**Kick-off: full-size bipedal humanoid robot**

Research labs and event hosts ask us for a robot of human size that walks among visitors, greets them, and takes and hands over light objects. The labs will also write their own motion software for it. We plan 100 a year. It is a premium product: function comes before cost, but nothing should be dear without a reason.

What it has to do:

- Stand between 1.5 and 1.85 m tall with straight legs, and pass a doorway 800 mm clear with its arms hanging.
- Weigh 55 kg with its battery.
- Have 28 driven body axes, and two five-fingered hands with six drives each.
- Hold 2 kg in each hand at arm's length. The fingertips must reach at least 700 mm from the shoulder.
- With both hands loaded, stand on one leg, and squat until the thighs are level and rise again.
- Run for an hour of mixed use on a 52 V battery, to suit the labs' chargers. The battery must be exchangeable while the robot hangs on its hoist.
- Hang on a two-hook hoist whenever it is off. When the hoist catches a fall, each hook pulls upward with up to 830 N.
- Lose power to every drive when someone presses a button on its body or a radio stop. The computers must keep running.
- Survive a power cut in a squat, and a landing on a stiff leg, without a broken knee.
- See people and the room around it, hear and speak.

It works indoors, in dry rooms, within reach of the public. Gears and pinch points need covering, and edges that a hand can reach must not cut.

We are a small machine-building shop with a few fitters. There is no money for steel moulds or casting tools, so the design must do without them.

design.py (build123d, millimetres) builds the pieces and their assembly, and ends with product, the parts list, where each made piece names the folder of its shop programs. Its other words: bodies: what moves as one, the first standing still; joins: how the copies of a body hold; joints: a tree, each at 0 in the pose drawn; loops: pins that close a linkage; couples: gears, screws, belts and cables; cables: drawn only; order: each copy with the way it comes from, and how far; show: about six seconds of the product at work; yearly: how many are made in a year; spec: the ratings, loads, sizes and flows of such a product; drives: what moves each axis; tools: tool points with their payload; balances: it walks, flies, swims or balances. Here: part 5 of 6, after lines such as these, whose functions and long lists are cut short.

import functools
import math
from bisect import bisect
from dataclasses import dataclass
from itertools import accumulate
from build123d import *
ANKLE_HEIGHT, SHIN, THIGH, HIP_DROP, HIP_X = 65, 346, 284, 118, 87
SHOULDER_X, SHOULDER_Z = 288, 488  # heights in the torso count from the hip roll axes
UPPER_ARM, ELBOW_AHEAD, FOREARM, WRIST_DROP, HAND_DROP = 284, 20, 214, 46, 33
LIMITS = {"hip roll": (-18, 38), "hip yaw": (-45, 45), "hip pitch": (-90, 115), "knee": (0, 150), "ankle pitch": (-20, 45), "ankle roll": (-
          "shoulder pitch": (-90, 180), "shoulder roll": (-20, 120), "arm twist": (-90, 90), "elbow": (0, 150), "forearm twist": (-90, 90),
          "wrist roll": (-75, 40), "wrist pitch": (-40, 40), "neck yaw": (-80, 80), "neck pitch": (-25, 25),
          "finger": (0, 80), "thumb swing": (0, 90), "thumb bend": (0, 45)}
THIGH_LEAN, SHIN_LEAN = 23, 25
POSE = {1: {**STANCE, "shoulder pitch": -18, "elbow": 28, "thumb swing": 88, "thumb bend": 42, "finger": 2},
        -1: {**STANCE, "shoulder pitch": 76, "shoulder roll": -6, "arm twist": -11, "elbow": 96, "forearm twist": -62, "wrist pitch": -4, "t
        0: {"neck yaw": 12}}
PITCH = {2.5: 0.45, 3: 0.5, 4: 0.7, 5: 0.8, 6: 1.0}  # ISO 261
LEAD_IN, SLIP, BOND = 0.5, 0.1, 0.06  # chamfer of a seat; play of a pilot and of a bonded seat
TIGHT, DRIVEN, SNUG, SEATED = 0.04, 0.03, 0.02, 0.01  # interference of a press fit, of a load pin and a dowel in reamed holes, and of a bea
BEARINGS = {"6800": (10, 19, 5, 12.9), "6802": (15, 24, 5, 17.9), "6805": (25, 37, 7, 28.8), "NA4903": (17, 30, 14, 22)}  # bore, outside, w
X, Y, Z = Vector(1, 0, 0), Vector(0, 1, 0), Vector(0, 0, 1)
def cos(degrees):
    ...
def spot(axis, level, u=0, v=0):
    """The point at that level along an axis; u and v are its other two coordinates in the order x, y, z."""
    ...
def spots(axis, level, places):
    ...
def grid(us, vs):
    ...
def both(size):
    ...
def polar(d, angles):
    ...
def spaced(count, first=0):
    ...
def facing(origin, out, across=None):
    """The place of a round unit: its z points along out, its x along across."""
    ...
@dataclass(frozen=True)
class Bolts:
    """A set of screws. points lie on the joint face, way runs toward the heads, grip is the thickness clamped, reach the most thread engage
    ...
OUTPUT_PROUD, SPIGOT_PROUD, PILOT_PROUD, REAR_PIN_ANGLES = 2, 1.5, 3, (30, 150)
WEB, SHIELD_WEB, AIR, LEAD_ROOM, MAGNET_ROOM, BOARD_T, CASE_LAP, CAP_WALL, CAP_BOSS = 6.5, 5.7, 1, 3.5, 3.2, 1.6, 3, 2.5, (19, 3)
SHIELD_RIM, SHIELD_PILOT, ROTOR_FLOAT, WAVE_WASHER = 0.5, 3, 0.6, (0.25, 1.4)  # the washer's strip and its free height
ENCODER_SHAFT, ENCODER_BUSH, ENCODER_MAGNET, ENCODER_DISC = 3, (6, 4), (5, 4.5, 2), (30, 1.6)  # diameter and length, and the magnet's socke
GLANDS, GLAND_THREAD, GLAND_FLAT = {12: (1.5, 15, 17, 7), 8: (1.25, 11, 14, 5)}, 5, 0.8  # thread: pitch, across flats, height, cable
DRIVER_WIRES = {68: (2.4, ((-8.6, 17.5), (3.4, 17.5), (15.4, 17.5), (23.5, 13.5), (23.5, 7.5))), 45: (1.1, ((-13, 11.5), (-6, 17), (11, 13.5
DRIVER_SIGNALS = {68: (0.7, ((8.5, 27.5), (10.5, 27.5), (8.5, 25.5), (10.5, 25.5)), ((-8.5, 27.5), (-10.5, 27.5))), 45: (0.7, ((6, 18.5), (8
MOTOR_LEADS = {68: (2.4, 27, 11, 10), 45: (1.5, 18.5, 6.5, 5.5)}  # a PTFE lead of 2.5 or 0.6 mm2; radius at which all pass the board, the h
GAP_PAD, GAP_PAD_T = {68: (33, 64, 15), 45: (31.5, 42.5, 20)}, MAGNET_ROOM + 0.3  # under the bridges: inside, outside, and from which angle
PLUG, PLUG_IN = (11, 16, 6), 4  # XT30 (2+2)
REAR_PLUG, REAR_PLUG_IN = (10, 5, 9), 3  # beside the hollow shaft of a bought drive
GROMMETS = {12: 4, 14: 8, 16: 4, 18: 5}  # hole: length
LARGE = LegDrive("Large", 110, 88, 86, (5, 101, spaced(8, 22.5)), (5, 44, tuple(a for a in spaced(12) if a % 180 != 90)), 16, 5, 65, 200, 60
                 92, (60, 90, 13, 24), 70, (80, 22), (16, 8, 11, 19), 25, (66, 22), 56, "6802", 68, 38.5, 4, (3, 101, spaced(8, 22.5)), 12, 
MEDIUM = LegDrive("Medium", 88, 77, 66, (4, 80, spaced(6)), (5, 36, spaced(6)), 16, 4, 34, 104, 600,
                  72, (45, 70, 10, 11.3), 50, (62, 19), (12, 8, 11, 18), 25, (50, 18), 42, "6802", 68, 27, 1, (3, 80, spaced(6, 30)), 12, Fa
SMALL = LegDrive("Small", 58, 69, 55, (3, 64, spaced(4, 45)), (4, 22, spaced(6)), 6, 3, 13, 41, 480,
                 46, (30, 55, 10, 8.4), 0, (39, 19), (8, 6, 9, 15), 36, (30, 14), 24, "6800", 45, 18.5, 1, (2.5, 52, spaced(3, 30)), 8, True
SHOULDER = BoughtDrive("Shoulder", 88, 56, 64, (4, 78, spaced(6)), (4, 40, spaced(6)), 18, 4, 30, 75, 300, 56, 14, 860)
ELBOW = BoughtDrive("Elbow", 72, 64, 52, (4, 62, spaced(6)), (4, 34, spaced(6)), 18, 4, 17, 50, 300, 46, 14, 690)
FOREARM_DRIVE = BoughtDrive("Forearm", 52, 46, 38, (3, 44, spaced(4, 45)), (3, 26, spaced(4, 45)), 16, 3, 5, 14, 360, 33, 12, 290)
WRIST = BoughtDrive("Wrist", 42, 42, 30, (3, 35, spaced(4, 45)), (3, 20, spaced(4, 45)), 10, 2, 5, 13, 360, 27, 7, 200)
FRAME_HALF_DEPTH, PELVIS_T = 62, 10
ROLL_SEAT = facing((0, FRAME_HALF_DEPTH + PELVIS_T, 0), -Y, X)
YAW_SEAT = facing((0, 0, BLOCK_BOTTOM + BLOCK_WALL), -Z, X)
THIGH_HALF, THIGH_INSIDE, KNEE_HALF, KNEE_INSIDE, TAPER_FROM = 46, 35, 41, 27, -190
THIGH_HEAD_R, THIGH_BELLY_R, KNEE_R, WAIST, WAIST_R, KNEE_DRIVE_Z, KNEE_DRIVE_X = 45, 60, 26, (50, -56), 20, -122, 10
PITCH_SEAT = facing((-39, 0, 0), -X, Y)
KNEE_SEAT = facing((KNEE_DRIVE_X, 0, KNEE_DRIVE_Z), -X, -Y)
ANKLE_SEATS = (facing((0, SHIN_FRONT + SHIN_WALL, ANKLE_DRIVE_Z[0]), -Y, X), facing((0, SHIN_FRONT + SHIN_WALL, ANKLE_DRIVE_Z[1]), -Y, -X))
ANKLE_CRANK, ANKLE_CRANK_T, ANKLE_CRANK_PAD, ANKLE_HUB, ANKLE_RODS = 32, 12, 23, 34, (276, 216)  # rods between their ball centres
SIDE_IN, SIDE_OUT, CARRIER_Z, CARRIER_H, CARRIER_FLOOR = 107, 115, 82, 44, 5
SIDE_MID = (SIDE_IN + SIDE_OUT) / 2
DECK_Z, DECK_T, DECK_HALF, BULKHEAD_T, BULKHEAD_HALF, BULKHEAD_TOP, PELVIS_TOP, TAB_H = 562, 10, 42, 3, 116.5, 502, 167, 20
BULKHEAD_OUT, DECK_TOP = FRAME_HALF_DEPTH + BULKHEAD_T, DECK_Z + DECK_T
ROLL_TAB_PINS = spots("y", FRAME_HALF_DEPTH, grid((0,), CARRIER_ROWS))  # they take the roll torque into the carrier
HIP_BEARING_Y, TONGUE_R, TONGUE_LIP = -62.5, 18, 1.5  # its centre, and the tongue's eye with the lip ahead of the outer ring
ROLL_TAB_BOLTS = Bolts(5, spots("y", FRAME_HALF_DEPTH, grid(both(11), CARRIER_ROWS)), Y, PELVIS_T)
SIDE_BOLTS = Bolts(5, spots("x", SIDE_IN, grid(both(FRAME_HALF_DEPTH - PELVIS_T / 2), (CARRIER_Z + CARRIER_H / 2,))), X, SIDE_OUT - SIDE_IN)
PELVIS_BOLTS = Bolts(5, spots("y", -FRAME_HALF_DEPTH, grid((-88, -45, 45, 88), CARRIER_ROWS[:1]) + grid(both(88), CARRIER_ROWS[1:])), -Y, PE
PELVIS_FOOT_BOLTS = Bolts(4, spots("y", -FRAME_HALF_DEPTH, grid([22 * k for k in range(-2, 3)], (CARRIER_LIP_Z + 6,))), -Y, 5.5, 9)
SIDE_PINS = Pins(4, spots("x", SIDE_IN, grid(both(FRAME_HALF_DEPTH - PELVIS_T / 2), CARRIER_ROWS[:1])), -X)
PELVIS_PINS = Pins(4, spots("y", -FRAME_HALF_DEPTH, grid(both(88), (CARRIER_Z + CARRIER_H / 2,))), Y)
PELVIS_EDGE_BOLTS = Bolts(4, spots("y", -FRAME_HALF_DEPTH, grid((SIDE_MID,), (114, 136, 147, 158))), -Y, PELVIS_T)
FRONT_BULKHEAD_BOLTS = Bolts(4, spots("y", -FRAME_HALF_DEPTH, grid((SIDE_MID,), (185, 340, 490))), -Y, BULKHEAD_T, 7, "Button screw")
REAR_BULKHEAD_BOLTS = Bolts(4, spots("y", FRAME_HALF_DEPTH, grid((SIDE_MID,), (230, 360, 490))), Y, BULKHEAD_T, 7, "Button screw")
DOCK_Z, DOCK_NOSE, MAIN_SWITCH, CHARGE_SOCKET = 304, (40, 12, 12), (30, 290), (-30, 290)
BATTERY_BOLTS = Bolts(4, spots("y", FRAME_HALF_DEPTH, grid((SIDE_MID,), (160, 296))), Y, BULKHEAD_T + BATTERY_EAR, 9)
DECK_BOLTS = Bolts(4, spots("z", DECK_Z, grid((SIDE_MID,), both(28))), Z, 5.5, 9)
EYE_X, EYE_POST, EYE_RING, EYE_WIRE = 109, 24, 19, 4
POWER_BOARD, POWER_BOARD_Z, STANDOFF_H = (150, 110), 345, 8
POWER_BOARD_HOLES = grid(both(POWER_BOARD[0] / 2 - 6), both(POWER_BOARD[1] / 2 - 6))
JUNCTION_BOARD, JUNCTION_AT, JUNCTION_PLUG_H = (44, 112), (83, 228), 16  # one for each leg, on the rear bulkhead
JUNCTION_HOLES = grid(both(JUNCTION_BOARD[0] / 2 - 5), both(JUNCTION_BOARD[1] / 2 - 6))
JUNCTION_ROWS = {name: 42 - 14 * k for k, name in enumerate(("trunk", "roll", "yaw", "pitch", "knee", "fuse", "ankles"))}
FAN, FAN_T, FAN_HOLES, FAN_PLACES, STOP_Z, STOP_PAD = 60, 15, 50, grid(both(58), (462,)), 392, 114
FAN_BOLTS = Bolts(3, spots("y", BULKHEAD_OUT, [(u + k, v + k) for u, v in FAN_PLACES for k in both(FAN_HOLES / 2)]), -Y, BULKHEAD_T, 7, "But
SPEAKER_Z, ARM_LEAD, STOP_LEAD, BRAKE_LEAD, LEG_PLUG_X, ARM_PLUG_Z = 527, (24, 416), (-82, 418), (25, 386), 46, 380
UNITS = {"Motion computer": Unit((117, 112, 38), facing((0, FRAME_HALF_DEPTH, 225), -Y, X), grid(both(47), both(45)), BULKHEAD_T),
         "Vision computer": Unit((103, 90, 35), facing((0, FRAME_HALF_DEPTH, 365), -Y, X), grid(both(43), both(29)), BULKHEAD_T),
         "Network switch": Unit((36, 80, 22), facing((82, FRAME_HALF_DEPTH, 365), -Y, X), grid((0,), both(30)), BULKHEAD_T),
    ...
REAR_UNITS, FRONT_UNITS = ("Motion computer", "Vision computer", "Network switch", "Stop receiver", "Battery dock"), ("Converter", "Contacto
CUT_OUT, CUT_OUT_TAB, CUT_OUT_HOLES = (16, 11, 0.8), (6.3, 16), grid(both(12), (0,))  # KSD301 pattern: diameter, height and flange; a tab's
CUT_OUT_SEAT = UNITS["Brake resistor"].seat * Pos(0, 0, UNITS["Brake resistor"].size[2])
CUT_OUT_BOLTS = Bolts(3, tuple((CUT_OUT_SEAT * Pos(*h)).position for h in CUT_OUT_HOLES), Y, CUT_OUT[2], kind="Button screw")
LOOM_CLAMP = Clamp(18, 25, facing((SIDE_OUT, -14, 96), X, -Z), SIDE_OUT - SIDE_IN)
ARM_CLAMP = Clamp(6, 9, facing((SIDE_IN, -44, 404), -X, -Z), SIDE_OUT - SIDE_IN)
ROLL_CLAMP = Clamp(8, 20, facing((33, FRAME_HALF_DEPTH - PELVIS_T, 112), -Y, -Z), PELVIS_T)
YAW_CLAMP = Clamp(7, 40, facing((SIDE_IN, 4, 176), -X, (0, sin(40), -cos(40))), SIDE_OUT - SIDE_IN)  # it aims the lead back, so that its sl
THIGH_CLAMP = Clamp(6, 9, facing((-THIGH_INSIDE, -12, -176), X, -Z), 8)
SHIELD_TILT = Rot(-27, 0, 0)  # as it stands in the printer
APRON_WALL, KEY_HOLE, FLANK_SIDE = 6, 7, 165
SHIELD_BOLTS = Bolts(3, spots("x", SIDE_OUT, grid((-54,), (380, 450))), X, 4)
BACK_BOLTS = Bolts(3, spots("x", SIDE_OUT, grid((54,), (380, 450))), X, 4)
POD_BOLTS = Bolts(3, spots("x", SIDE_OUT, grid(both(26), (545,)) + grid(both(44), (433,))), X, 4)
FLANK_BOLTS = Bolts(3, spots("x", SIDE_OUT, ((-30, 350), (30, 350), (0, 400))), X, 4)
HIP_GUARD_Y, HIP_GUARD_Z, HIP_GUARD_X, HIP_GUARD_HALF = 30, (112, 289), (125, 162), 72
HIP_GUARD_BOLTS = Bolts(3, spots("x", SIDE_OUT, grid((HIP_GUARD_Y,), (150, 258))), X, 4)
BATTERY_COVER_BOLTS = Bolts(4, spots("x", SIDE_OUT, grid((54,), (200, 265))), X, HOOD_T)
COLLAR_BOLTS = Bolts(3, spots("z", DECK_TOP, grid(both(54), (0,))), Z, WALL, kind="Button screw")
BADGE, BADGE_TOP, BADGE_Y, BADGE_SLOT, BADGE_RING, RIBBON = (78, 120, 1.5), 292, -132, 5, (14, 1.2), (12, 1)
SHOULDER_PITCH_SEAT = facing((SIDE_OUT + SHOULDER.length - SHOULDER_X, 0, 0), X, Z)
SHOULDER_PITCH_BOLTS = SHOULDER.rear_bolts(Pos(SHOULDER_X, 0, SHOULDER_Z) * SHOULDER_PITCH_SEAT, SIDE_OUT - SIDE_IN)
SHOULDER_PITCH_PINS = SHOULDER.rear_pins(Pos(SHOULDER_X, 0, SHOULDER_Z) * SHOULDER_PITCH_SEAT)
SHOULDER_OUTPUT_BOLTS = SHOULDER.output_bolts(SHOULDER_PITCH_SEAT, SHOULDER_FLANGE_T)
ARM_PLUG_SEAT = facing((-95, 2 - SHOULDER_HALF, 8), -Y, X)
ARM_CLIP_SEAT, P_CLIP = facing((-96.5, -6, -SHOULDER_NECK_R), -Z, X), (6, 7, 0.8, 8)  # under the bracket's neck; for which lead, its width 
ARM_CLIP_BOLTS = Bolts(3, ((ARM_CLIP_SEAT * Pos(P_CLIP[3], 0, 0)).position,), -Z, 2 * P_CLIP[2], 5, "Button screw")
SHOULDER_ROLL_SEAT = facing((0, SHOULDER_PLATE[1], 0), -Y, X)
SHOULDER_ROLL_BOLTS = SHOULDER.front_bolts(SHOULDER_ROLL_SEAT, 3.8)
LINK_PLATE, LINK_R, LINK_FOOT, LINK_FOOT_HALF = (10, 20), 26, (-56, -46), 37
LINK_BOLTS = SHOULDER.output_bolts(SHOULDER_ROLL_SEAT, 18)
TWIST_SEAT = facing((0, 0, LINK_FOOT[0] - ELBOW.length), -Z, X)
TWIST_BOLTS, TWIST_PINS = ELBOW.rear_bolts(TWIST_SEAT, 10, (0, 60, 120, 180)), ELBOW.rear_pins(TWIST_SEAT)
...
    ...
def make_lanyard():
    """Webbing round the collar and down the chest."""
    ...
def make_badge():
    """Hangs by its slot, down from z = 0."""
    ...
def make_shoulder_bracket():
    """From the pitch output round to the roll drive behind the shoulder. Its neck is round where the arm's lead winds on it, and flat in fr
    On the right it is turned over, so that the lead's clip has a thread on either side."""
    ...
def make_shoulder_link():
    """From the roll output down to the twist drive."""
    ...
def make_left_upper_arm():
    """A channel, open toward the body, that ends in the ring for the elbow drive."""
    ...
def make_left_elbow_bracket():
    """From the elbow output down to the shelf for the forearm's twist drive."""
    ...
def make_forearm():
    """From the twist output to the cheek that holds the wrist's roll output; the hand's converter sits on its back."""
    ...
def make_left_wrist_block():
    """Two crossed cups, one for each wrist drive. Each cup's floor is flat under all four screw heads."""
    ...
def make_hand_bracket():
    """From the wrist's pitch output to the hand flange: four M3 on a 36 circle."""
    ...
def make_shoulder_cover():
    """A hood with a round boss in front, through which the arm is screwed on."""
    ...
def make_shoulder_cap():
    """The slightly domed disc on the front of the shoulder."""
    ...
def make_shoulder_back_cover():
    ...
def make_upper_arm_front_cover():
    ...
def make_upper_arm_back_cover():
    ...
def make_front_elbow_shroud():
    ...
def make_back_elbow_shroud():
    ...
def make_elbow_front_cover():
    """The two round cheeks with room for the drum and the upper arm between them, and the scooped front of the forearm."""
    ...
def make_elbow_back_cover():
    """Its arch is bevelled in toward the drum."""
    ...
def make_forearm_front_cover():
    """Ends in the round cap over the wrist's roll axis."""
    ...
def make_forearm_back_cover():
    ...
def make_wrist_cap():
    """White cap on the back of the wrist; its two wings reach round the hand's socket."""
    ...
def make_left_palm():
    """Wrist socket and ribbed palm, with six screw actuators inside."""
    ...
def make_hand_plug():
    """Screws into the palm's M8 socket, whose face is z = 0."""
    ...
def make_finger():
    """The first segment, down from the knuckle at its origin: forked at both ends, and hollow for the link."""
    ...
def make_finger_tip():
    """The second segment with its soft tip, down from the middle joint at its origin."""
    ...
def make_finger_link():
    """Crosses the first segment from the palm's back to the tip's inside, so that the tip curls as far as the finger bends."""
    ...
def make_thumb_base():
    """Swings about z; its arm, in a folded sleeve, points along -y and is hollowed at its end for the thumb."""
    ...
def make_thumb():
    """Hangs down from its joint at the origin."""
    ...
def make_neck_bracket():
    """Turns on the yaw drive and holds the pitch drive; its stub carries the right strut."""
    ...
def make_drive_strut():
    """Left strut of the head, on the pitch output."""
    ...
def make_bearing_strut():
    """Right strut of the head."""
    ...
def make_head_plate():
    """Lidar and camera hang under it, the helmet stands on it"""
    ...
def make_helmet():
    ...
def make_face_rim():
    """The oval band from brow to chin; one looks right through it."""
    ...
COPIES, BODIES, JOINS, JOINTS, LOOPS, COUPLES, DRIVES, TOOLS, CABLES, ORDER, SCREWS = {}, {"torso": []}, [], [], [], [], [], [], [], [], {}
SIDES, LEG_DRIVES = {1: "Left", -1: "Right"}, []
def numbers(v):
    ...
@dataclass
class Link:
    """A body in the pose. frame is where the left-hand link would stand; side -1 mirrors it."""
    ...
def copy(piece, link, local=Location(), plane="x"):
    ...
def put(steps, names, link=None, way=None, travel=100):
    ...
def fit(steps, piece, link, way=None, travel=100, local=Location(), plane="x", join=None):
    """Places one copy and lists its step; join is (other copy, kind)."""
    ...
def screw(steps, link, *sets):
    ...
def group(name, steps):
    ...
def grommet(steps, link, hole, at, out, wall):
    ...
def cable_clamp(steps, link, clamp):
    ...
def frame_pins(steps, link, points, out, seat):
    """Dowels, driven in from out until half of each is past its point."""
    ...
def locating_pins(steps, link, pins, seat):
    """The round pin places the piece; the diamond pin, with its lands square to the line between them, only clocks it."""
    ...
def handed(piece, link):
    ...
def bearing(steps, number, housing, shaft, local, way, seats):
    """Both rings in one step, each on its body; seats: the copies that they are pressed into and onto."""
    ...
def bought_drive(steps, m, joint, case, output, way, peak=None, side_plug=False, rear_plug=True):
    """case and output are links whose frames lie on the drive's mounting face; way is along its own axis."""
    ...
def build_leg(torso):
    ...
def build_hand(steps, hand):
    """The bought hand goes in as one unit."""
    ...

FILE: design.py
def build_arm(steps, torso):
    """The arm is built aside from the hand inward; bracket and roll drive go on the torso first."""
    name, centre = torso.named, torso.at(Pos(SHOULDER_X, 0, SHOULDER_Z))
    bracket = centre.axis("shoulder pitch", "shoulder bracket", (0, 0, 0), -X)
    shoulder = bracket.axis("shoulder roll", "shoulder", (0, 0, 0), -Y)
    upper = shoulder.axis("arm twist", "upper arm", (0, 0, 0), Z)
    elbow = upper.axis("elbow", "elbow", ELBOW_AT.position, -X)
    forearm = elbow.axis("forearm twist", "forearm", (0, ELBOW_AHEAD, 0), Z)
    wrist = forearm.axis("wrist roll", "wrist", (0, 0, -FOREARM), -Y)
    hand = wrist.axis("wrist pitch", "hand", (0, 0, -WRIST_DROP), -X)

    grip, joint, lower, arm = [], [], [], []
    fit(grip, "Hand bracket", hand, plane="y")
    build_hand(grip, hand.at(Pos(0, 0, -HAND_DROP)))
    screw(grip, hand, HAND_BOLTS)
    fit(joint, handed("wrist block", wrist), wrist)
    bought_drive(joint, WRIST, name("wrist roll"), wrist.at(WRIST_ROLL_SEAT), forearm.at(Pos(0, 0, -FOREARM) * WRIST_ROLL_SEAT), Z)
    bought_drive(joint, WRIST, name("wrist pitch"), wrist.at(Pos(0, 0, -WRIST_DROP) * WRIST_PITCH_SEAT), hand.at(WRIST_PITCH_SEAT), Z)
    screw(joint, wrist, WRIST_ROLL_BOLTS, WRIST_PITCH_BOLTS)
    put(joint, group(name("hand"), grip), hand, X, 80)
    screw(joint, hand, WRIST_PITCH_OUTPUT_BOLTS)
    fit(joint, "Wrist cap", hand, X, 20, plane="y")
    screw(joint, hand, *WRIST_CAP_BOLTS)
    locating_pins(lower, elbow, FOREARM_PINS, fit(lower, handed("elbow bracket", elbow), elbow))
    bought_drive(lower, FOREARM_DRIVE, name("forearm twist"), elbow.at(Pos(0, ELBOW_AHEAD, 0) * FOREARM_SEAT), forearm.at(FOREARM_SEAT), Z)
    screw(lower, elbow, FOREARM_BOLTS)
    bone = fit(lower, "Forearm", forearm, -Z, 30)
    screw(lower, forearm, FOREARM_OUTPUT_BOLTS)
    grommet(lower, forearm, FOREARM_DRIVE.pilot, (0, 0, FOREARM_TOP - FOREARM_FLANGE), -Z, bone)
    fit_unit(lower, "Hand converter", forearm)
    put(lower, group(name("wrist"), joint), forearm, Y, 80)
    screw(lower, forearm, WRIST_ROLL_OUTPUT_BOLTS)
    link = fit(arm, "Shoulder link", shoulder)
    grommet(arm, shoulder, 18, (0, LINK_PLATE[0], 0), -Y, link)
    locating_pins(arm, shoulder, TWIST_PINS, link)
    bought_drive(arm, ELBOW, name("arm twist"), shoulder.at(TWIST_SEAT), upper.at(TWIST_SEAT), Z)
    screw(arm, shoulder, TWIST_BOLTS)
    fit(arm, handed("upper arm", upper), upper, -Z, 30)
    screw(arm, upper, UPPER_BOLTS)
    bought_drive(arm, ELBOW, name("elbow"), upper.at(ELBOW_AT * ELBOW_SEAT), elbow.at(ELBOW_SEAT), -Z, side_plug=True)
    screw(arm, upper, ELBOW_BOLTS)
    put(arm, group(name("forearm"), lower), elbow, X, 120)
    screw(arm, elbow, ELBOW_OUTPUT_BOLTS)

    for piece, link in (("Elbow front cover", elbow), ("Elbow back cover", elbow), ("Front elbow shroud", upper), ("Back elbow shroud", upper), ("Upper arm front cover", upper), ("Upper arm back cover", upper),
                        ("Forearm front cover", forearm), ("Forearm back cover", forearm), ("Shoulder back cover", shoulder), ("Shoulder cover", shoulder)):
        cover = fit(arm, piece, link, Y if "ack" in piece else -Y, 70)
        screw(arm, link, *COVER_BOLTS[piece])
    mount = fit(steps, "Shoulder bracket", bracket, X, 40, plane="z")
    screw(steps, bracket, SHOULDER_OUTPUT_BOLTS)
    fit(steps, "Arm plug", bracket, -Y, 30, ARM_PLUG_SEAT, "y", (mount, "glue"))
    fit(steps, "P-clip", bracket, -Z, 20, ARM_CLIP_SEAT, "y")
    screw(steps, bracket, ARM_CLIP_BOLTS)
    bought_drive(steps, SHOULDER, name("shoulder roll"), bracket.at(SHOULDER_ROLL_SEAT), shoulder.at(SHOULDER_ROLL_SEAT), -Z)
    screw(steps, bracket, SHOULDER_ROLL_BOLTS)
    put(steps, group(name("arm"), arm), shoulder, -Y, 120)
    screw(steps, shoulder, LINK_BOLTS)
    fit(steps, "Shoulder cap", shoulder, -Y, 20, facing((0, SHOULDER_CAP_FACE + 1.6, 0), -Y, X), join=(cover, "glue"))
    return dict(centre=centre, bracket=bracket, shoulder=shoulder, upper=upper, elbow=elbow, forearm=forearm, wrist=wrist, hand=hand)


# ---------------------------------------------------------------- torso and head
def fit_unit(steps, name, link, travel=60):
    unit = UNITS[name]
    fit(steps, name, link, Plane(unit.seat).z_dir, travel, unit.seat)
    screw(steps, link, unit.bolts)


def fit_board(steps, name, link, middle, places):
    """A board on four spacers, on the front of a bulkhead."""
    feet = tuple(middle + q for q in spots("y", 0, places))
    put(steps, [copy("Spacer", link, facing(q, -Y)) for q in feet], link, -Y, 20)
    screw(steps, link, Bolts(3, feet, Y, BULKHEAD_T, 3, "Button screw"))
    fit(steps, name, link, -Y, 30, facing(middle - Y * STANDOFF_H, -Y, X))
    screw(steps, link, Bolts(3, tuple(q - Y * STANDOFF_H for q in feet), -Y, BOARD_T, 4.4, "Button screw"))


def build_head(torso):
    neck = torso.hinge("neck yaw", "neck", (0, 0, DECK_TOP + FOREARM_DRIVE.length + OUTPUT_PROUD), Z, POSE[0]["neck yaw"], LIMITS["neck yaw"])
    head = neck.hinge("neck pitch", "head", NOD_AT.position, X, 0, LIMITS["neck pitch"])
    deck, top, strut = [], [], []
    locating_pins(deck, torso, NECK_PINS, fit(deck, "Deck", torso))
    bought_drive(deck, FOREARM_DRIVE, "neck yaw", torso.at(Pos(0, 0, DECK_TOP) * NECK_SEAT), neck.at(Pos(0, 0, -OUTPUT_PROUD)), Z, 5)
    screw(deck, torso, NECK_BOLTS)
    collar = fit(deck, "Neck collar", torso, Z, 70, Pos(0, 0, DECK_TOP))
    screw(deck, torso, COLLAR_BOLTS)
    stub = fit(deck, "Neck bracket", neck, Z, 30)
    screw(deck, neck, NECK_OUTPUT_BOLTS)
    grommet(deck, neck, FOREARM_DRIVE.pilot, (0, 0, NECK_FOOT), Z, stub)
    locating_pins(deck, neck, NOD_PINS, stub)
    bought_drive(deck, FOREARM_DRIVE, "neck pitch", neck.at(NOD_AT * NOD_CASE), head.at(NOD_SEAT), Z, 12, side_plug=True, rear_plug=False)
    screw(deck, neck, NOD_BOLTS)
    fit(deck, "Drive strut", head, X, 30)
    screw(deck, head, NOD_OUTPUT_BOLTS)
    seat = fit(strut, "Bearing strut", head)
    bearing(strut, "6802", head, neck, facing((-STRUT_X[0] - 1, 0, 0), -X), X, (seat, stub))
    put(deck, group("bearing strut", strut), head, -X, 40)
    fit(top, "Head plate", head)
    for name in HEAD_UNITS:
        fit_unit(top, name, head)
    put(deck, group("sensors", top), head, Z, 80)
    screw(deck, head, *STRUT_BOLTS.values())
    helmet = fit(deck, "Helmet", head, Z, 70)
    screw(deck, head, HELMET_BOLTS)
    fit(deck, "Face rim", head, -Y, 100, join=(helmet, "glue"))
    return group("head and deck", deck), collar, dict(neck=neck, head=head)

def build_robot():
    height = ANKLE_HEIGHT + SHIN * cos(SHIN_LEAN) + THIGH * cos(THIGH_LEAN) + HIP_DROP
    halves = {s: Link("torso", Pos(0, 0, height), s) for s in SIDES}
    torso, links, steps = halves[1], {}, []
    carrier = fit(steps, "Pelvis carrier", torso)
    fit_unit(steps, "Inertial unit", torso)
    for s, half in halves.items():
        cable_clamp(steps, half, ROLL_CLAMP)
        locating_pins(steps, half, SIDE_PINS, carrier)
        parts = []
        plate = fit(parts, "Side plate", half, local=Pos(SIDE_MID, 0, 0))
        grommet(parts, half, 14, (SIDE_OUT, *ARM_LEAD), X, plate)
        locating_pins(parts, half, SHOULDER_PITCH_PINS, plate)
        for clamp in (LOOM_CLAMP, YAW_CLAMP, ARM_CLAMP):
            cable_clamp(parts, half, clamp)
        put(steps, group(half.named("side plate"), parts), half, X, 30)
        screw(steps, half, SIDE_BOLTS)
    for s, half in halves.items():
        unit, links[s] = build_leg(half)
        put(steps, unit, half, -Z + Y * 0.2, 120)
        frame_pins(steps, links[s]["pelvis"], ROLL_TAB_PINS, Y, carrier)
        screw(steps, links[s]["pelvis"], ROLL_TAB_BOLTS)
    locating_pins(steps, torso, PELVIS_PINS, carrier)
    parts = []
    plate = fit(parts, "Pelvis plate", torso)
    for k, s in enumerate(SIDES, 1):
        bearing(parts, "GE17", links[s]["pelvis"], links[s]["hip"], facing((0, HIP_BEARING_Y, 0), Y), Y, (plate, f"Hip front-{k}"))
    put(steps, group("pelvis plate", parts), torso, -Y, 40)
    screw(steps, torso, PELVIS_BOLTS, PELVIS_FOOT_BOLTS, *on_both_sides(PELVIS_EDGE_BOLTS))
    for s, half in halves.items():
        centre = half.at(Pos(SHOULDER_X, 0, SHOULDER_Z))
        turned_output = Link(half.named("shoulder bracket"), centre.frame * Rot(-POSE[s]["shoulder pitch"], 0, 0), s)
        BODIES.setdefault(turned_output.body, [])
        bought_drive(steps, SHOULDER, half.named("shoulder pitch"), centre.at(SHOULDER_PITCH_SEAT), turned_output.at(SHOULDER_PITCH_SEAT), Z)
        screw(steps, half, SHOULDER_PITCH_BOLTS)
    deck, collar, links[0] = build_head(torso)
    put(steps, deck, torso, Z, 40)
    screw(steps, torso, *on_both_sides(DECK_BOLTS))
    for half in halves.values():
        fit(steps, "Lifting eye", half, Z, 60, Pos(EYE_X, 0, DECK_TOP))

    rear, front = [], []
    plate = fit(rear, "Rear bulkhead", torso)
    grommet(rear, torso, 14, (STOP_LEAD[0], BULKHEAD_OUT, STOP_LEAD[1]), Y, plate)
    for name in REAR_UNITS:
        fit_unit(rear, name, torso)
    for half in halves.values():
        fit_board(rear, "Leg junction board", half, spot("y", FRAME_HALF_DEPTH, *JUNCTION_AT), JUNCTION_HOLES)
    put(rear, [copy("Fan", torso, facing((u, BULKHEAD_OUT, v), Y, X)) for u, v in FAN_PLACES], torso, Y, 30)
    screw(rear, torso, FAN_BOLTS)
    put(steps, group("computers", rear), torso, Y, 100)
    screw(steps, torso, *on_both_sides(REAR_BULKHEAD_BOLTS))
    fit(front, "Front bulkhead", torso)
    for name in FRONT_UNITS:
        fit_unit(front, name, torso)
    fit(front, "Thermal cut-out", torso, Y, 30, CUT_OUT_SEAT)
    screw(front, torso, CUT_OUT_BOLTS)
    fit_board(front, "Power board", torso, Vector(0, -BULKHEAD_OUT, POWER_BOARD_Z), POWER_BOARD_HOLES)
    put(steps, group("power", front), torso, -Y, 100)
    screw(steps, torso, *on_both_sides(FRONT_BULKHEAD_BOLTS))

    # Shield, back cover and battery go on before the arms, but come off with flanks, hip guards and arms in place, and the robot on its hoist.
    for half in halves.values():
        flank = fit(steps, handed("flank", half), half, X, 180)
        grommet(steps, half, 12, (FLANK_SIDE, *ARM_LEAD), X, flank)
        fit(steps, handed("shoulder pod", half), half, X, 100)
        fit(steps, "Hip guard", half, X, 60, Pos(0, HIP_GUARD_Y, 0), "y")
        screw(steps, half, FLANK_BOLTS, POD_BOLTS, HIP_GUARD_BOLTS)
    chest, back = [], []
    shield = fit(chest, "Chest shield", torso, local=SHIELD_TILT.inverse())
    bib = fit(chest, "Chest bib", torso, -Y, 120, join=(shield, "glue"))
    put(steps, group("chest", chest), torso, -Y, 130)
    fit(back, "Back cover", torso)
    fit(back, "Stop button", torso, Y, 60, facing((0, STOP_PAD, STOP_Z), Y))
    fit(back, "Stop button nut", torso, -Y, 60, facing((0, STOP_PAD - 4, STOP_Z), -Y))
    put(steps, group("back", back), torso, Y, 160)
    screw(steps, torso, *on_both_sides(SHIELD_BOLTS), *on_both_sides(BACK_BOLTS))
    fit(steps, "Battery", torso, Y, 60)
    screw(steps, torso, *on_both_sides(BATTERY_BOLTS))
    fit(steps, "Battery cover", torso, Y, 130)
    screw(steps, torso, *on_both_sides(BATTERY_COVER_BOLTS))
    for s, half in halves.items():
        links[s] |= build_arm(steps, half) | dict(torso=half)
    steps.append({"put": [lanyard := copy("Lanyard", torso)], "in_place": "tied"})  # it is hung round the neck
    clip = fit(steps, "Badge clip", torso, -Z, 20, Pos(0, BADGE_Y, 0), join=(lanyard, "crimp"))
    badge = fit(steps, "Badge", torso, -Y, 30, Pos(0, BADGE_Y, BADGE_TOP))
    steps.append({"put": [ring := copy("Badge ring", torso, facing((0, BADGE_Y, BADGE_TOP - BADGE_SLOT + (BADGE_RING[0] - 2 * BADGE_RING[1]) / 2), X))], "in_place": "opened"})
    JOINS.extend([[lanyard, collar, "rests"], [lanyard, bib, "rests"], [ring, clip, "linked"], [badge, ring, "linked"]])
    ORDER.extend(steps)
    return links


LINKS = build_robot()


# ================================================================ cables: each is laid from corner to corner, with the widest bends that fit
def on(link, *points):
    return [(link, p) for p in points]


def cable(d, *runs, finish="black rubber"):
    corners = [(link.body, Vector(link.point(p))) for run in runs for link, p in run]
    legs = [b[1] - a[1] for a, b in zip(corners, corners[1:])]
    turns = [0, *(math.tan(math.radians(a.get_angle(b)) / 2) + 0.001 for a, b in zip(legs, legs[1:])), 0]
    radii = [leg.length / (turns[k] + turns[k + 1] or 1) for k, leg in enumerate(legs)]
    through = [(*corners[0], legs[0])]
    for k, (body, corner) in enumerate(corners[1:-1], 1):
        back = min(radii[k - 1], radii[k], 12 * d) * turns[k]
        through += [(body, corner - legs[k - 1].normalized() * back, legs[k - 1]), (body, corner + legs[k].normalized() * back, legs[k])]
    through.append((*corners[-1], legs[-1]))
    through = [now for now, before in zip(through, [None, *through]) if not before or (now[1] - before[1]).length > 1]
    CABLES.append({"d": d, "finish": finish, "through": [[body, numbers(p), numbers(way.normalized())] for body, p, way in through]})


def gland_top(m, seat):
    return (seat * gland_seat(m) * Pos(0, 0, GLANDS[m.gland][2])).position


def junction_plug(row):
    return spot("y", FRAME_HALF_DEPTH - STANDOFF_H - BOARD_T - JUNCTION_PLUG_H, JUNCTION_AT[0], JUNCTION_AT[1] + JUNCTION_ROWS[row])


def plug_top(m, seat):
    return (seat * rear_plug_seat(m) * Pos(0, 0, REAR_PLUG[2])).position


PLUG_Y = -BULKHEAD_OUT - STANDOFF_H - BOARD_T - 4
DOCK_FACE = FRAME_HALF_DEPTH - UNITS["Battery dock"].size[2]
BOARD_FOOT, BOARD_HEAD, BOARD_EDGE = POWER_BOARD_Z - POWER_BOARD[1] / 2, POWER_BOARD_Z + POWER_BOARD[1] / 2, POWER_BOARD[0] / 2


def wire_leg(torso, pelvis, hip, fork, thigh, shin, **_):
    """Each drive's own lead runs to a plug on the junction board. Those of pitch, knee and ankles lie loose in one braided sleeve, so that they twist over its whole length.
    The loom bows out and back from its clamp, the yaw drive's lead back from its own, and the ankles' lead round the knee, by the length that the joints' ranges take."""
    sleeve, split, branch = Vector(89, -14, 165), (101, 34, -70), (0, -12, -25)
    roll, yaw, pitch, knee = gland_top(LARGE, ROLL_SEAT), gland_top(MEDIUM, YAW_SEAT), gland_top(MEDIUM, PITCH_SEAT), gland_top(LARGE, KNEE_SEAT)
    upper, lower = (gland_top(SMALL, seat) for seat in ANKLE_SEATS)
    plug = {row: junction_plug(row) for row in JUNCTION_ROWS}
    cable(10, on(torso, (LEG_PLUG_X, PLUG_Y, BOARD_FOOT), (LEG_PLUG_X + 8, PLUG_Y - 2, 250), (76, -40, 248), plug["trunk"] - Y * 36, plug["trunk"]))
    cable(8, on(torso, plug["roll"], plug["roll"] - Y * 26, (34, -6, 226), (27, 0, 166), ROLL_CLAMP.point(-28), ROLL_CLAMP.point(56), (36, 104, 60), (44, 134, 118)), on(pelvis, roll + Z * 44, roll))
    cable(7, on(torso, plug["yaw"], plug["yaw"] - Y * 32, YAW_CLAMP.point(-34), YAW_CLAMP.point(82)), on(hip, yaw + Z * 19, yaw))
    for row, d, aside in (("pitch", 7, Vector(0, -4, 2)), ("knee", 7, Vector(3, 3, 2)), ("ankles", 6, Vector(-4, 3, -2))):
        cable(d, on(torso, plug[row], plug[row] + Vector(0, -24, 3), sleeve + aside + Vector(-8, -4, 26), sleeve + aside))
    cable(18, on(torso, sleeve, LOOM_CLAMP.point(-33), LOOM_CLAMP.point(30)), on(hip, (79, 45, 20)), on(fork, (97, 54, -36), split))
    cable(10, on(fork, Vector(split) - X * 4, (95, 2, -HIP_DROP)), on(thigh, pitch))
    cable(11, on(fork, Vector(split) + X * 3, (109, 10, -114)), on(thigh, knee + Z * 18, knee))
    cable(6, on(thigh, knee + Z * 8, knee + Vector(-14, 0, 8), (THIGH_HALF + 10, 0, WAIST[1]), (THIGH_CLAMP.point().X, 0, WAIST[1]), THIGH_CLAMP.point(-40), THIGH_CLAMP.point(28), (-21, 36, -242), (-20, -52, -254)),
          on(shin, (-19, -44, 6), (-8, -72, -22), (0, -30, -24), branch))
    cable(5, on(shin, branch, upper + Z * 13, upper))
    cable(5, on(shin, branch, (0, 17, -22), (17, 23, -40), (32, 26, -72), (32, 12, -110), (32, lower.Y, lower.Z - 16), lower - Z * 16, lower))


def wire_arm(torso, bracket, shoulder, upper, elbow, forearm, wrist, hand, **_):
    """Between the flank and the clip on the bracket 185 of the lead lie free, in a loop behind the shoulder: it winds on the bracket's neck as the arm rises, and takes 165 overhead.
    The clip keeps any pull off the plug. From there the lead runs through the hollow shafts, whose bores pass its plugs, with a branch to each drive and to the hand's converter.
    The wrist's branch bows out inside the forearm's covers, by the length that its plug takes as it swings with the wrist's roll."""
    plug, top = (ARM_PLUG_SEAT * Pos(0, 0, PLUG[2] - 1)).position, (ELBOW_AT * ELBOW_SEAT * plug_seat(ELBOW) * Pos(0, 0, PLUG_IN + PLUG[2])).position
    pitch, roll, twist = plug_top(SHOULDER, Pos(SHOULDER_X, 0, SHOULDER_Z) * SHOULDER_PITCH_SEAT), plug_top(SHOULDER, SHOULDER_ROLL_SEAT), plug_top(ELBOW, TWIST_SEAT)
    bend, turn = plug_top(ELBOW, ELBOW_AT * ELBOW_SEAT), plug_top(FOREARM_DRIVE, Pos(0, ELBOW_AHEAD, 0) * FOREARM_SEAT)
    tilt, nod = plug_top(WRIST, WRIST_ROLL_SEAT), plug_top(WRIST, Pos(0, 0, -WRIST_DROP) * WRIST_PITCH_SEAT)
    converter, socket = (UNITS["Hand converter"].seat * Pos(0, 0, UNITS["Hand converter"].size[2])).position, (Pos(0, 0, -HAND_DROP) * HAND_PLUG_SEAT * Pos(0, 0, HAND_PLUG[1])).position
    splices = ARM_CLAMP.point(-10), (-32, 110, 5), (0, -4, -26), (-24, 33, -33), (0, 3, -138)
    cable(6, on(torso, (BOARD_EDGE, PLUG_Y, ARM_PLUG_Z), (94, PLUG_Y, ARM_PLUG_Z - 2), ARM_CLAMP.point(28), splices[0]), finish="grey rubber")
    clip, loop = (ARM_CLIP_SEAT * Pos(0, 0, P_CLIP[0] / 2 + P_CLIP[2])).position, {1: ((196, 85, 408), (194, 80, 474)), -1: ((196, 65, 413), (194, 57, 456))}[torso.side]
    cable(6, on(torso, splices[0], ARM_CLAMP.point(-46), (72, 0, 450), (68, *ARM_LEAD), (130, *ARM_LEAD), (193, *ARM_LEAD), *loop),
          on(bracket, clip + Y * 38, clip + Y * 4, clip - Y * 4, Vector(plug.X, plug.Y, clip.Z), plug - Z * PLUG[1]), finish="grey rubber")
    cable(4, on(torso, splices[0], (84, -50, 470), pitch - X * 24, pitch))
    cable(6, on(bracket, plug + Z * PLUG[1], plug + Vector(0, -3, 44), (-62, 30, 50), (-58, 104, 10), splices[1]))
    cable(4, on(bracket, splices[1], roll + Y * 18, roll))
    cable(6, on(bracket, splices[1], (0, 110, 0), (0, 40, 0)), on(shoulder, (0, 14, 0), (0, -8, 0), splices[2]))
    cable(4, on(shoulder, splices[2], twist + Z * 10, twist))
    cable(6, on(shoulder, splices[2], (0, 0, -42), (0, 0, -60)), on(upper, (0, 0, -150), (top.X, 8, -200), top + Vector(0, 30, -2), top + Vector(0, 5.5, -2.5)))
    cable(5, on(upper, bend + Vector(0.5, 0, -2.5), bend + Vector(-1.5, 0, -16)), on(elbow, (-43, 22, -18), (-39, 38, -32), splices[3]))
    cable(4, on(elbow, splices[3], (-16, 15, -36), turn + Vector(-4, 0, 0.5)))
    cable(5, on(elbow, splices[3], (0, 22, -34), (0, ELBOW_AHEAD, -50)), on(forearm, (0, 0, -126), splices[4]))
    cable(4, on(forearm, splices[4], (0, 10, -152), converter + Z * 4))
    cable(5, on(forearm, splices[4], (16, 3, -150), (28, 29, -167)), on(wrist, tilt + Vector(0, 6, 18), tilt + Vector(0, 1, 2.5)))
    cable(4, on(wrist, tilt - Z * 2.5, (0, 30, -8), (-3, 29, -28), (-36, 28, -40), (-40, 0, nod.Z), nod))
    cable(3.5, on(forearm, converter + Vector(-6, 0, -8), (-8, 12, -164), (-7, 29, -178)), on(wrist, (-7, 31, 10), (-6, 29, -10), (-6, 28.5, -26), (-40, 28.5, -34), (-48, 8, -WRIST_DROP - 8)), on(hand, socket + Vector(-12, 3, 12), socket))


def wire_torso_and_head(torso, neck, head):
    for x, colour in ((-4, "black rubber"), (4, "red rubber")):
        cable(6, on(torso, (x, DOCK_FACE, DOCK_Z), (x, -28, DOCK_Z), (x, -28, 226)), finish=colour)
        cable(6, on(torso, (x, -52, 226), (x, -52, 244), (x, PLUG_Y, 272), (x, PLUG_Y, BOARD_FOOT)), finish=colour)
    cable(5, on(torso, (-30, DOCK_FACE, DOCK_Z), (-30, -10, DOCK_Z), (-30, -28, 376), (-30, -48, 392), (-30, -48, 410)))
    cable(5, on(torso, (44, -50, 345), (62, -50, 352), (46, -48, BRAKE_LEAD[1]), spot("y", -56, *BRAKE_LEAD), spot("y", -BULKHEAD_OUT - STANDOFF_H, *BRAKE_LEAD)), finish="red rubber")
    upper, lower = ((CUT_OUT_SEAT * Pos(0, y, CUT_OUT[1] - 1.6)).position for y in both(CUT_OUT_TAB[1]))
    for points in (((20, -48, 410), (20, -48, 392), (20, -28, 376), (30, 0, 312), (30, 40, 304), (30, 40, 281)), ((30, -36, 440), (30, 44, 440), (30, 44, 410)), ((55, -36, 440), (82, 50, 440), (82, 50, 405)),
                   ((-50, -36, 420), (-60, 0, 412), (-82, 20, 380), (-82, 42, 380)),
                   ((0, 40, 169), (0, 40, 140), (0, 0, 130), (0, 0, 103)), ((50, 48, 281), (50, 48, 302), (82, 48, 304), (82, 50, 325)), ((51.5, 48, 340), (64, 48, 340)),
                   ((-10, 86, STOP_Z), (-50, 86, STOP_Z), (STOP_LEAD[0], 86, STOP_LEAD[1]), (STOP_LEAD[0], 58, STOP_LEAD[1]), (STOP_LEAD[0], 45, STOP_LEAD[1]), (STOP_LEAD[0], 45, 395)),
                   ((-82, 52, 335), (-82, 50, 310), (-54, 10, 318), (-44, 0, 384), upper + Z * 22, upper), (lower, lower - Z * 16, (-48, -30, 270), (-50, -30, 205), (-33, -30, 205)),
                   ((-30, 44, 410), (-30, 30, 480), (-16, -30, 496), (-16, -76, 496), (-16, -74, 511)),
                   *(((u, -36, v), (u, BULKHEAD_OUT, v)) for u, v in FAN_PLACES)):
        cable(4, on(torso, *points))
    cable(6, on(torso, (-40, 24, 266), (-44, 8, 266), (-78, -20, 266), (-90, -84, 268), (-96, PLUG_Y, 322), (-BOARD_EDGE, PLUG_Y + 2, 322)), finish="blue rubber")
    plug, yaw = (NOD_AT * NOD_CASE * plug_seat(FOREARM_DRIVE) * Pos(0, 0, 7)).position, plug_top(FOREARM_DRIVE, Pos(0, 0, DECK_TOP) * NECK_SEAT)
    motors, *ways = polar(6.4, spaced(4, 180))
    splice = (*motors, 524)
    cable(4, on(torso, (0, PLUG_Y, BOARD_HEAD), (0, -82, 474), (0, -82, 496), (*motors, 497), splice))
    cable(4, on(torso, splice, yaw - Z * 16, yaw))
    cable(4, on(torso, splice, (*motors, DECK_TOP)), on(neck, (*motors, 16), plug - Z * PLUG[1] / 2))
    # Camera USB, lidar Ethernet with its 12 V, and microphone USB: side by side through the neck, and up the left strut.
    lidar = (ways[1][0] + 4, -6, 512)
    cable(3.5, on(torso, (82, 56, 405), (76, 50, 500), (30, 10, 512), lidar), finish="blue rubber")
    cable(3, on(torso, (30, -48, 480), (28, -46, 506), lidar), finish="red rubber")
    leads = ((4, ((-6, 44, 410), (-6, 40, 480), (0, -3, 520)), ((37, -6, 125), (36, -79.5, 126))), (4.5, (lidar,), ((14, 20, 126), (8, 2.5, 126))),
             (3, ((6, 44, 410), (6, 40, 480), (0, 3, 520)), ((12, 40, 130), (0, 40, STRUT_TOP + 9), (0, 25, STRUT_TOP + 9))))
    for k, (way, (d, start, end)) in enumerate(zip(ways, leads), -1):
        y = STRUT_BACK + 3.9 * k
        cable(d, on(torso, *start, (*way, 540), (*way, DECK_TOP)), on(neck, (*way, 20)),
              on(head, (31 + 4 * k, -32, -10), (33 + 4 * k, -20, 34), (36, y, 52), (46, y, 84), (46, y, 112), (35, y + 3, 121), *end))


def wire_drive(m, case):
    """Inside a leg drive: the motor's three leads and its thermistor's pair go from the winding head straight into the bush, and on to the driver board; the drive's own lead is gripped in the gland, and its cores run on to the board."""
    z, d, gland, (_, bus, thermistor) = m.levels, MOTOR_LEADS[m.board][0], gland_seat(m), DRIVER_SIGNALS[m.board]
    inner = (gland * Pos(0, 0, -GLAND_THREAD)).position
    inner_half = 1 if m.side_gland else -1  # beside a gland the motor's leads take the inner half of the bundle, else the outer
    bundle = [(-case.side * x, inner_half * y) for x, y in (*polar(2.1 * d, (210, 270, 330)), (0, 0), *polar(2.1 * d, (150, 30, 90)))]
    pads = [(-case.side * x, y, z["cap"]) for x, y in (*DRIVER_WIRES[m.board][1][:3], thermistor[0], *DRIVER_WIRES[m.board][1][3:], bus[0])]
    looks = [(d, "yellow")] * 3 + [(0.5 * d, "grey"), (d, "red"), (d, "black"), (0.8 * d, "white")]
    cable(GLANDS[m.gland][3], on(case, inner, gland_top(m, Location())))
    for k, ((x, y), pad, (size, colour)) in enumerate(zip(bundle, pads, looks)):
        level, hole, notch = CAP_WALL - m.length + d / 2 + (0.4 if k < 4 else 0.8), m.lead_hole + y, lead_way(m) + y
        if k < 4:
            start = [(x, hole, z["shield"] + AIR), *[(x, hole, inner.Z - y), (x, notch, inner.Z - y)] * (hole > notch), (x, notch, level)]
        elif m.side_gland:
            start = [inner + Vector(x, 0, -y) * 0.7, (x, notch, inner.Z - y), (x, notch, level)]
        else:
            start = [inner + Vector(x, y, 0) * 0.7, (x, y, level)]
        cable(size, on(case, *start, (*pad[:2], level), pad), finish=f"{colour} rubber")


for drive in LEG_DRIVES:
    wire_drive(*drive)
for side in SIDES:
    wire_leg(**LINKS[side])
    wire_arm(**LINKS[side])
wire_torso_and_head(LINKS[1]["torso"], **LINKS[0])


# ================================================================ the pieces: how each is built, what it is made of or bought as
BLACK_ANODISED, GREY_ANODISED = "#26272a anodised aluminium", "#4f4d49 anodised aluminium"
GUNMETAL, WHITE, DARK = "#55534f paint", "#e6e6e2 paint", "#303236 paint"
HARD, SOFT = "aluminium 7075-T6", "aluminium 6061-T6"
SHAPES, PIECES = {}, {}


def made(name, shape, material, finish):
    SHAPES[name], PIECES[name] = shape, {"folder": name.lower().replace(" ", "_"), "material": material, "finish": finish}


def made_pair(name, shape, material, finish):
    made(f"Left {name}", shape, material, finish)
    made(f"Right {name}", lambda: reflected(shape()), material, finish)


def bought(name, shape, words, finish=None, material=None, grams=None, threads=()):
    more = {"finish": finish, "material": material, "grams": grams, "threads": list(threads)}
    SHAPES[name], PIECES[name] = shape, {"bought": words, **{key: value for key, value in more.items() if value}}


def threads(d, places, start, end, male=False, pitch=None):
    return [{"male": male, "d": d, "pitch": pitch or PITCH[d], "from": numbers((u, v, start)), "to": numbers((u, v, end))} for u, v in places]


def flange_threads(holes, face, way):
    return threads(holes[0], polar(*holes[1:]), face, face + way * (2 * holes[0] + 1.5))


with_ = functools.partial
for name, shape in (("Roll mount", make_roll_mount), ("Hip block", make_hip_block), ("Hip front", make_hip_front), ("Hip bridge", make_hip_bridge), ("Drive cheek", make_drive_cheek),
                    ("Bearing cheek", make_bearing_cheek), ("Thigh post", make_thigh_post), ("Knee bridge", make_knee_bridge), ("Knee drive saddle", make_knee_drive_saddle), ("Shin", make_shin),
                    ("Ankle crank", make_ankle_crank)):
    made(name, shape, HARD, BLACK_ANODISED)
for name, centres in zip(("Long ankle rod", "Short ankle rod"), ANKLE_RODS):
    made(name, with_(make_ankle_rod, centres), "steel C45", "blackened steel")
for name, shape in (("Ankle bracket", make_ankle_bracket), ("Pelvis carrier", make_pelvis_carrier), ("Pelvis plate", make_pelvis_plate)):
    made(name, shape, HARD, BLACK_ANODISED)
made("Knee rod", make_knee_rod, HARD, "aluminium")
made("Foot", make_foot, HARD, GREY_ANODISED)
made_pair("inner thigh plate", make_left_inner_thigh_plate, HARD, GREY_ANODISED)
made_pair("outer thigh plate", make_left_outer_thigh_plate, HARD, GREY_ANODISED)
for name, shape in (("Hip trunnion", make_hip_trunnion), ("Knee crank", make_knee_crank), ("Knee pin", make_knee_pin), ("Ankle cross", make_ankle_cross), ("Foot shaft", make_foot_shaft)):
    made(name, shape, "alloy steel 42CrMo4", "blackened steel")
made("Sole", make_sole, "rubber NR", "black rubber")
for name, shape in (("Side plate", make_side_plate), ("Deck", make_deck), ("Front bulkhead", make_front_bulkhead), ("Rear bulkhead", make_rear_bulkhead), ("Shoulder bracket", make_shoulder_bracket),
                    ("Shoulder link", make_shoulder_link), ("Forearm", make_forearm), ("Hand bracket", make_hand_bracket), ("Neck bracket", make_neck_bracket), ("Drive strut", make_drive_strut),
                    ("Bearing strut", make_bearing_strut), ("Head plate", make_head_plate), ("Cheek cover", make_cheek_cover)):
    made(name, shape, SOFT, BLACK_ANODISED)
made_pair("upper arm", make_left_upper_arm, SOFT, BLACK_ANODISED)
made_pair("elbow bracket", make_left_elbow_bracket, HARD, BLACK_ANODISED)
made_pair("wrist block", make_left_wrist_block, SOFT, BLACK_ANODISED)

for name, shape in (("Chest shield", make_chest_shield), ("Chest bib", make_chest_bib), ("Shoulder cover", make_shoulder_cover), ("Shoulder back cover", make_shoulder_back_cover),
                    ("Upper arm front cover", make_upper_arm_front_cover), ("Upper arm back cover", make_upper_arm_back_cover), ("Elbow front cover", make_elbow_front_cover),
                    ("Elbow back cover", make_elbow_back_cover), ("Forearm front cover", make_forearm_front_cover), ("Forearm back cover", make_forearm_back_cover), ("Wrist cap", make_wrist_cap),
                    ("Shoulder cap", make_shoulder_cap)):
    made(name, shape, "ABS", WHITE)
for name, shape in (("Back cover", make_back_cover), ("Hip guard", make_hip_guard), ("Hip drum cover", make_drum_cover), ("Neck collar", make_neck_collar), ("Front elbow shroud", make_front_elbow_shroud),
                    ("Back elbow shroud", make_back_elbow_shroud), ("Helmet", make_helmet), ("Face rim", make_face_rim)):
    made(name, shape, "ABS", DARK)
made_pair("shoulder pod", make_left_shoulder_pod, "ABS", DARK)
made_pair("flank", make_left_flank, "ABS", DARK)
made_pair("thigh guard", make_left_thigh_guard, "ABS", GUNMETAL)
made("Battery cover", make_battery_cover, "aluminium 5052-H32", DARK)
made("Badge", make_badge, "PET", "#1766b5 plastic")
made("Leg driver board", with_(make_driver_board, LARGE.board), "FR4", "green")
made("Ankle driver board", with_(make_driver_board, SMALL.board), "FR4", "green")
made("Power board", make_power_board, "FR4", "green")
made("Leg junction board", make_junction_board, "FR4", "green")

for m in (LARGE, MEDIUM, SMALL):
    for part, shape in (("gear case", make_gear_case), ("motor case", make_motor_case), ("end shield", make_end_shield), ("drive cap", make_drive_cap), ("rotor hub", make_rotor_hub)):
        made(f"{m.name} {part}", with_(shape, m), HARD, GREY_ANODISED if part != "rotor hub" else "aluminium")
    if m.seal:
        made(f"{m.name} output ring", with_(make_output_ring, m), "stainless steel 303", "stainless steel")
        bought(f"{m.name} lip seal", with_(make_lip_seal, m), "shaft seal {:g} x {:g} x {:g}".format(*seal_size(m)), "black rubber", "rubber NBR", round(m.d / 20))
    rollers, gears, stator, rotor = m.grams
    words = f"two-stage planetary gearbox set {m.bore} mm, hardened and ground, ratio {m.ratio}, {m.peak} Nm peak, ring with lugs, sun with knurled shank"
    bought(f"{m.name} planet carrier", with_(make_carrier, m), words, "steel", "steel", round(0.62 * gears), flange_threads(m.output_holes, OUTPUT_PROUD, -1))
    bought(f"{m.name} ring gear", with_(make_ring_gear, m), words, "blackened steel", "steel", round(0.34 * gears))
    bought(f"{m.name} sun gear", with_(make_sun, m), words, "steel", "steel", round(0.04 * gears))
    words = "sealed " * (not m.seal) + "crossed roller bearing {} x {} x {}, C0 {} kN".format(*m.rollers)
    for ring, outer in (("outer", True), ("inner", False)):
        bought(f"{m.name} output bearing {ring} ring", with_(make_roller_ring, m, outer), words, "steel", "steel", rollers / 2)
    words = f"frameless servo motor {m.bore} x {m.stator[1]}, {m.motor}, with thermistor"
    bought(f"{m.name} stator", with_(make_stator, m), words, "copper", "steel", stator)
    bought(f"{m.name} rotor magnets", with_(make_ring, m.rotor_bore, m.stator[0] - 1, m.stator[1] - 4), words, "nickel", "steel", rotor)
    front, back = encoder_shaft_ends(m)
    bought(f"{m.name} encoder shaft", with_(make_encoder_shaft, m), f"ground stainless shaft {ENCODER_SHAFT} h6 x {front - back:.1f}", "stainless steel", "stainless steel", 3)
for m in (LARGE, SMALL):
    (bore, outside, _, _), (pitch, flats, _, size) = BEARINGS[m.bearing], GLANDS[m.gland]
    bought(f"Lead bush {m.board}", with_(make_lead_bush, m), f"open nylon cable bush for a {MOTOR_LEADS[m.board][2]} hole", "white plastic", "PA6", 0.1)
    bought(f"Encoder ring {m.bearing}", with_(make_ring, bore + BOND, *ENCODER_DISC), f"magnetic nonius disc, 32 pole pairs, {bore} x {ENCODER_DISC[0]} x {ENCODER_DISC[1]}", "blackened steel", "steel", 5)
    bought(f"Wave washer {m.bearing}", with_(make_wave_washer, m.bearing), f"wave washer for a {outside} mm ball bearing, free height {WAVE_WASHER[1]}", "blackened steel", "spring steel", round(outside ** 2 / 2000, 1))
    PIECES[f"Wave washer {m.bearing}"]["flexible"] = True
    bought(f"Gap pad {m.board}", with_(make_gap_pad, m), f"die-cut thermal gap pad 5 W/mK, {GAP_PAD_T:g} thick, for a {m.board} mm board", "#8fa3b8 rubber", "silicone rubber", round(m.board ** 2 / 1300))
    bought(f"Cable gland M{m.gland}", with_(make_gland, m.gland), f"brass cable gland M{m.gland} x {pitch} with strain relief, for {size} mm cable", "nickel", "brass", flats - 3,
           threads(m.gland, [(0, 0)], 0, -GLAND_THREAD, True, pitch))
bought("Encoder bush", with_(make_ring, ENCODER_SHAFT + DRIVEN, ENCODER_BUSH[0] + SNUG, ENCODER_BUSH[1]), "sintered bronze bush 3 x 6 x 4", "bronze", "bronze", 0.6)
bought("Encoder magnet", make_encoder_magnet, "diametral encoder magnet 4 x 2 in a brass cup for a 3 mm shaft", "brass", "brass", 0.6)
for m in (SHOULDER, ELBOW, FOREARM_DRIVE, WRIST):
    words = f"hollow shaft servo actuator {m.d} x {m.length}, 52 V, {m.peak} Nm peak, with dual encoders and CAN driver"
    bought(f"{m.name} drive case", with_(make_module_case, m), words, BLACK_ANODISED, "aluminium", round(0.85 * m.grams), flange_threads(m.case_holes, 0, -1) + flange_threads(m.case_holes, -m.length, 1))
    bought(f"{m.name} drive output", with_(make_module_output, m), words, "steel", "steel", round(0.15 * m.grams), flange_threads(m.output_holes, OUTPUT_PROUD, -1))

for name, shape, grams in (("Left palm", make_left_palm, 380), ("Right palm", lambda: reflected(make_left_palm()), 380), ("Finger", make_finger, 12), ("Finger tip", make_finger_tip, 8),
                           ("Finger link", make_finger_link, 2), ("Thumb base", make_thumb_base, 20), ("Thumb", make_thumb, 32)):
    side, (d, _, length, level) = -1 if "Right" in name else 1, HAND_PLUG
    socket = {"male": False, "d": d - 2, "pitch": 1, **{end: [side * (x + 1 - HAND_ROOT_D / 2), 0, level] for end, x in (("from", 0), ("to", length + 0.5))}}
    bought(name, shape, "five-finger hand with six servo actuators, 24 V 2 A, terminated CAN, 30 N grip", "#77777a plastic", "PA6", grams, [*threads(3, HAND_HOLES, 0, -7.5), socket] if "palm" in name else ())
bought("Hand plug", make_hand_plug, "M8 angled plug, 4 poles, 24 V 4 A with CAN", "nickel", "brass", 4, threads(HAND_PLUG[0] - 2, [(0, 0)], 0, -HAND_PLUG[2], True, 1))
for name, words, finish, grams in (("Motion computer", "fanless motion control computer 19 V 35 W, with four terminated CAN FD ports", BLACK_ANODISED, 620), ("Vision computer", "vision and speech computer 19 V 25 W", BLACK_ANODISED, 420),
                                   ("Network switch", "5-port Ethernet switch 12 V 3 W", "black plastic", 70), ("Stop receiver", "two-channel radio stop receiver 24 V 1 W", "grey plastic", 50),
                                   ("Converter", "DC-DC converter 52 V to 24 V, 19 V and 12 V, 300 W, each output fused", "aluminium", 420), ("Contactor", "DC contactor 100 A with precharge, 24 V coil", "black plastic", 230),
                                   ("Brake resistor", "aluminium-housed power resistor 4 ohm 100 W, tapped for a thermostat", "#b8923a anodised aluminium", 120), ("Hand converter", "fused DC-DC converter 52 V to 24 V, 75 W", BLACK_ANODISED, 25),
                                   ("Loudspeaker", "boxed loudspeaker 4 ohm 5 W", "black plastic", 60), ("Inertial unit", "inertial measurement unit 5 V 1 W", "#c0281e paint", 45),
                                   ("Lidar", "360 degree lidar 12 V 6.5 W", "#24384f paint", 265), ("Depth camera", "stereo depth camera on its mount, USB 5 V 3 W", "black plastic", 95),
                                   ("Microphone array", "microphone array, USB 5 V 0.5 W", "black plastic", 12), ("Battery dock", "floating battery connector 60 V 80 A", "black plastic", 45)):
    unit = UNITS[name]
    bought(name, with_(make_unit, name), words, finish, "plastic" if "plastic" in finish else "aluminium", grams,
           threads(unit.thread, unit.holes, 0, min(2 * unit.thread + 1, unit.size[2])) + threads(3, CUT_OUT_HOLES, unit.size[2], unit.size[2] - 7) * (name == "Brake resistor"))
bought("Thermal cut-out", make_cut_out, "bimetal thermal cut-out KSD301, opens at 85 C, manual reset, 24 V 3 A", "black plastic", "plastic", 6)
bought("Battery", make_battery, "lithium-ion battery pack 52 V 9 Ah in an aluminium case, with main switch, charging socket, protection board, fuses and thermistor", "#25324a paint", "aluminium", 3600)
bought("Fan", make_fan, "fan 60 x 15, 12 V 1.5 W", "black plastic", "plastic", 35, threads(3, grid(both(FAN_HOLES / 2), both(FAN_HOLES / 2)), 0, FAN_T))
bought("Stop button", make_stop_button, "emergency stop button 22 mm, two break contacts 24 V 3 A", "#c0281e plastic", "plastic", 45, threads(22, [(0, 0)], 0, -14, True, 1))
bought("Stop button nut", make_stop_button_nut, "panel nut M22 x 1", "black plastic", "plastic", 3, threads(22, [(0, 0)], 0, 6, False, 1))
bought("Lifting eye", make_lifting_eye, "eye bolt M6 with tall collar, alloy steel grade 8", "zinc steel", "steel", 24, threads(6, [(0, 0)], 0, -9, True))
bought("Lanyard", make_lanyard, "lanyard, 12 mm webbing", "#2a7fd4 plastic", "fabric", 12)
bought("Arm plug", with_(make_plug, 2), "XT30 (2+2) plug and socket, 52 V 15 A with CAN, on an adhesive pad", "#e8c21a plastic", "plastic", 4)
bought("Side plug", with_(make_plug, 1), "XT30 (2+2) angled plug, 52 V 15 A with CAN", "#e8c21a plastic", "plastic", 2)
bought("Rear plug", make_rear_plug, "latching angled plug, 52 V 12 A with CAN", "black plastic", "plastic", 1)
for hole, length in GROMMETS.items():
    bought(f"Grommet {hole}", with_(make_grommet, hole), f"rubber cable grommet for a {hole} hole, {length} long", "black rubber", "rubber EPDM", 1)
for clamp in (ARM_CLAMP, YAW_CLAMP, ROLL_CLAMP, LOOM_CLAMP):
    bought(f"Cable clamp {clamp.d}", with_(make_clamp, clamp), f"cable clamp with strap for {clamp.d} mm, M4", "black plastic", "PA6", round(max(clamp.d / 4, clamp.height / 8)), threads(4, [(0, 0)], 0, 5.5))
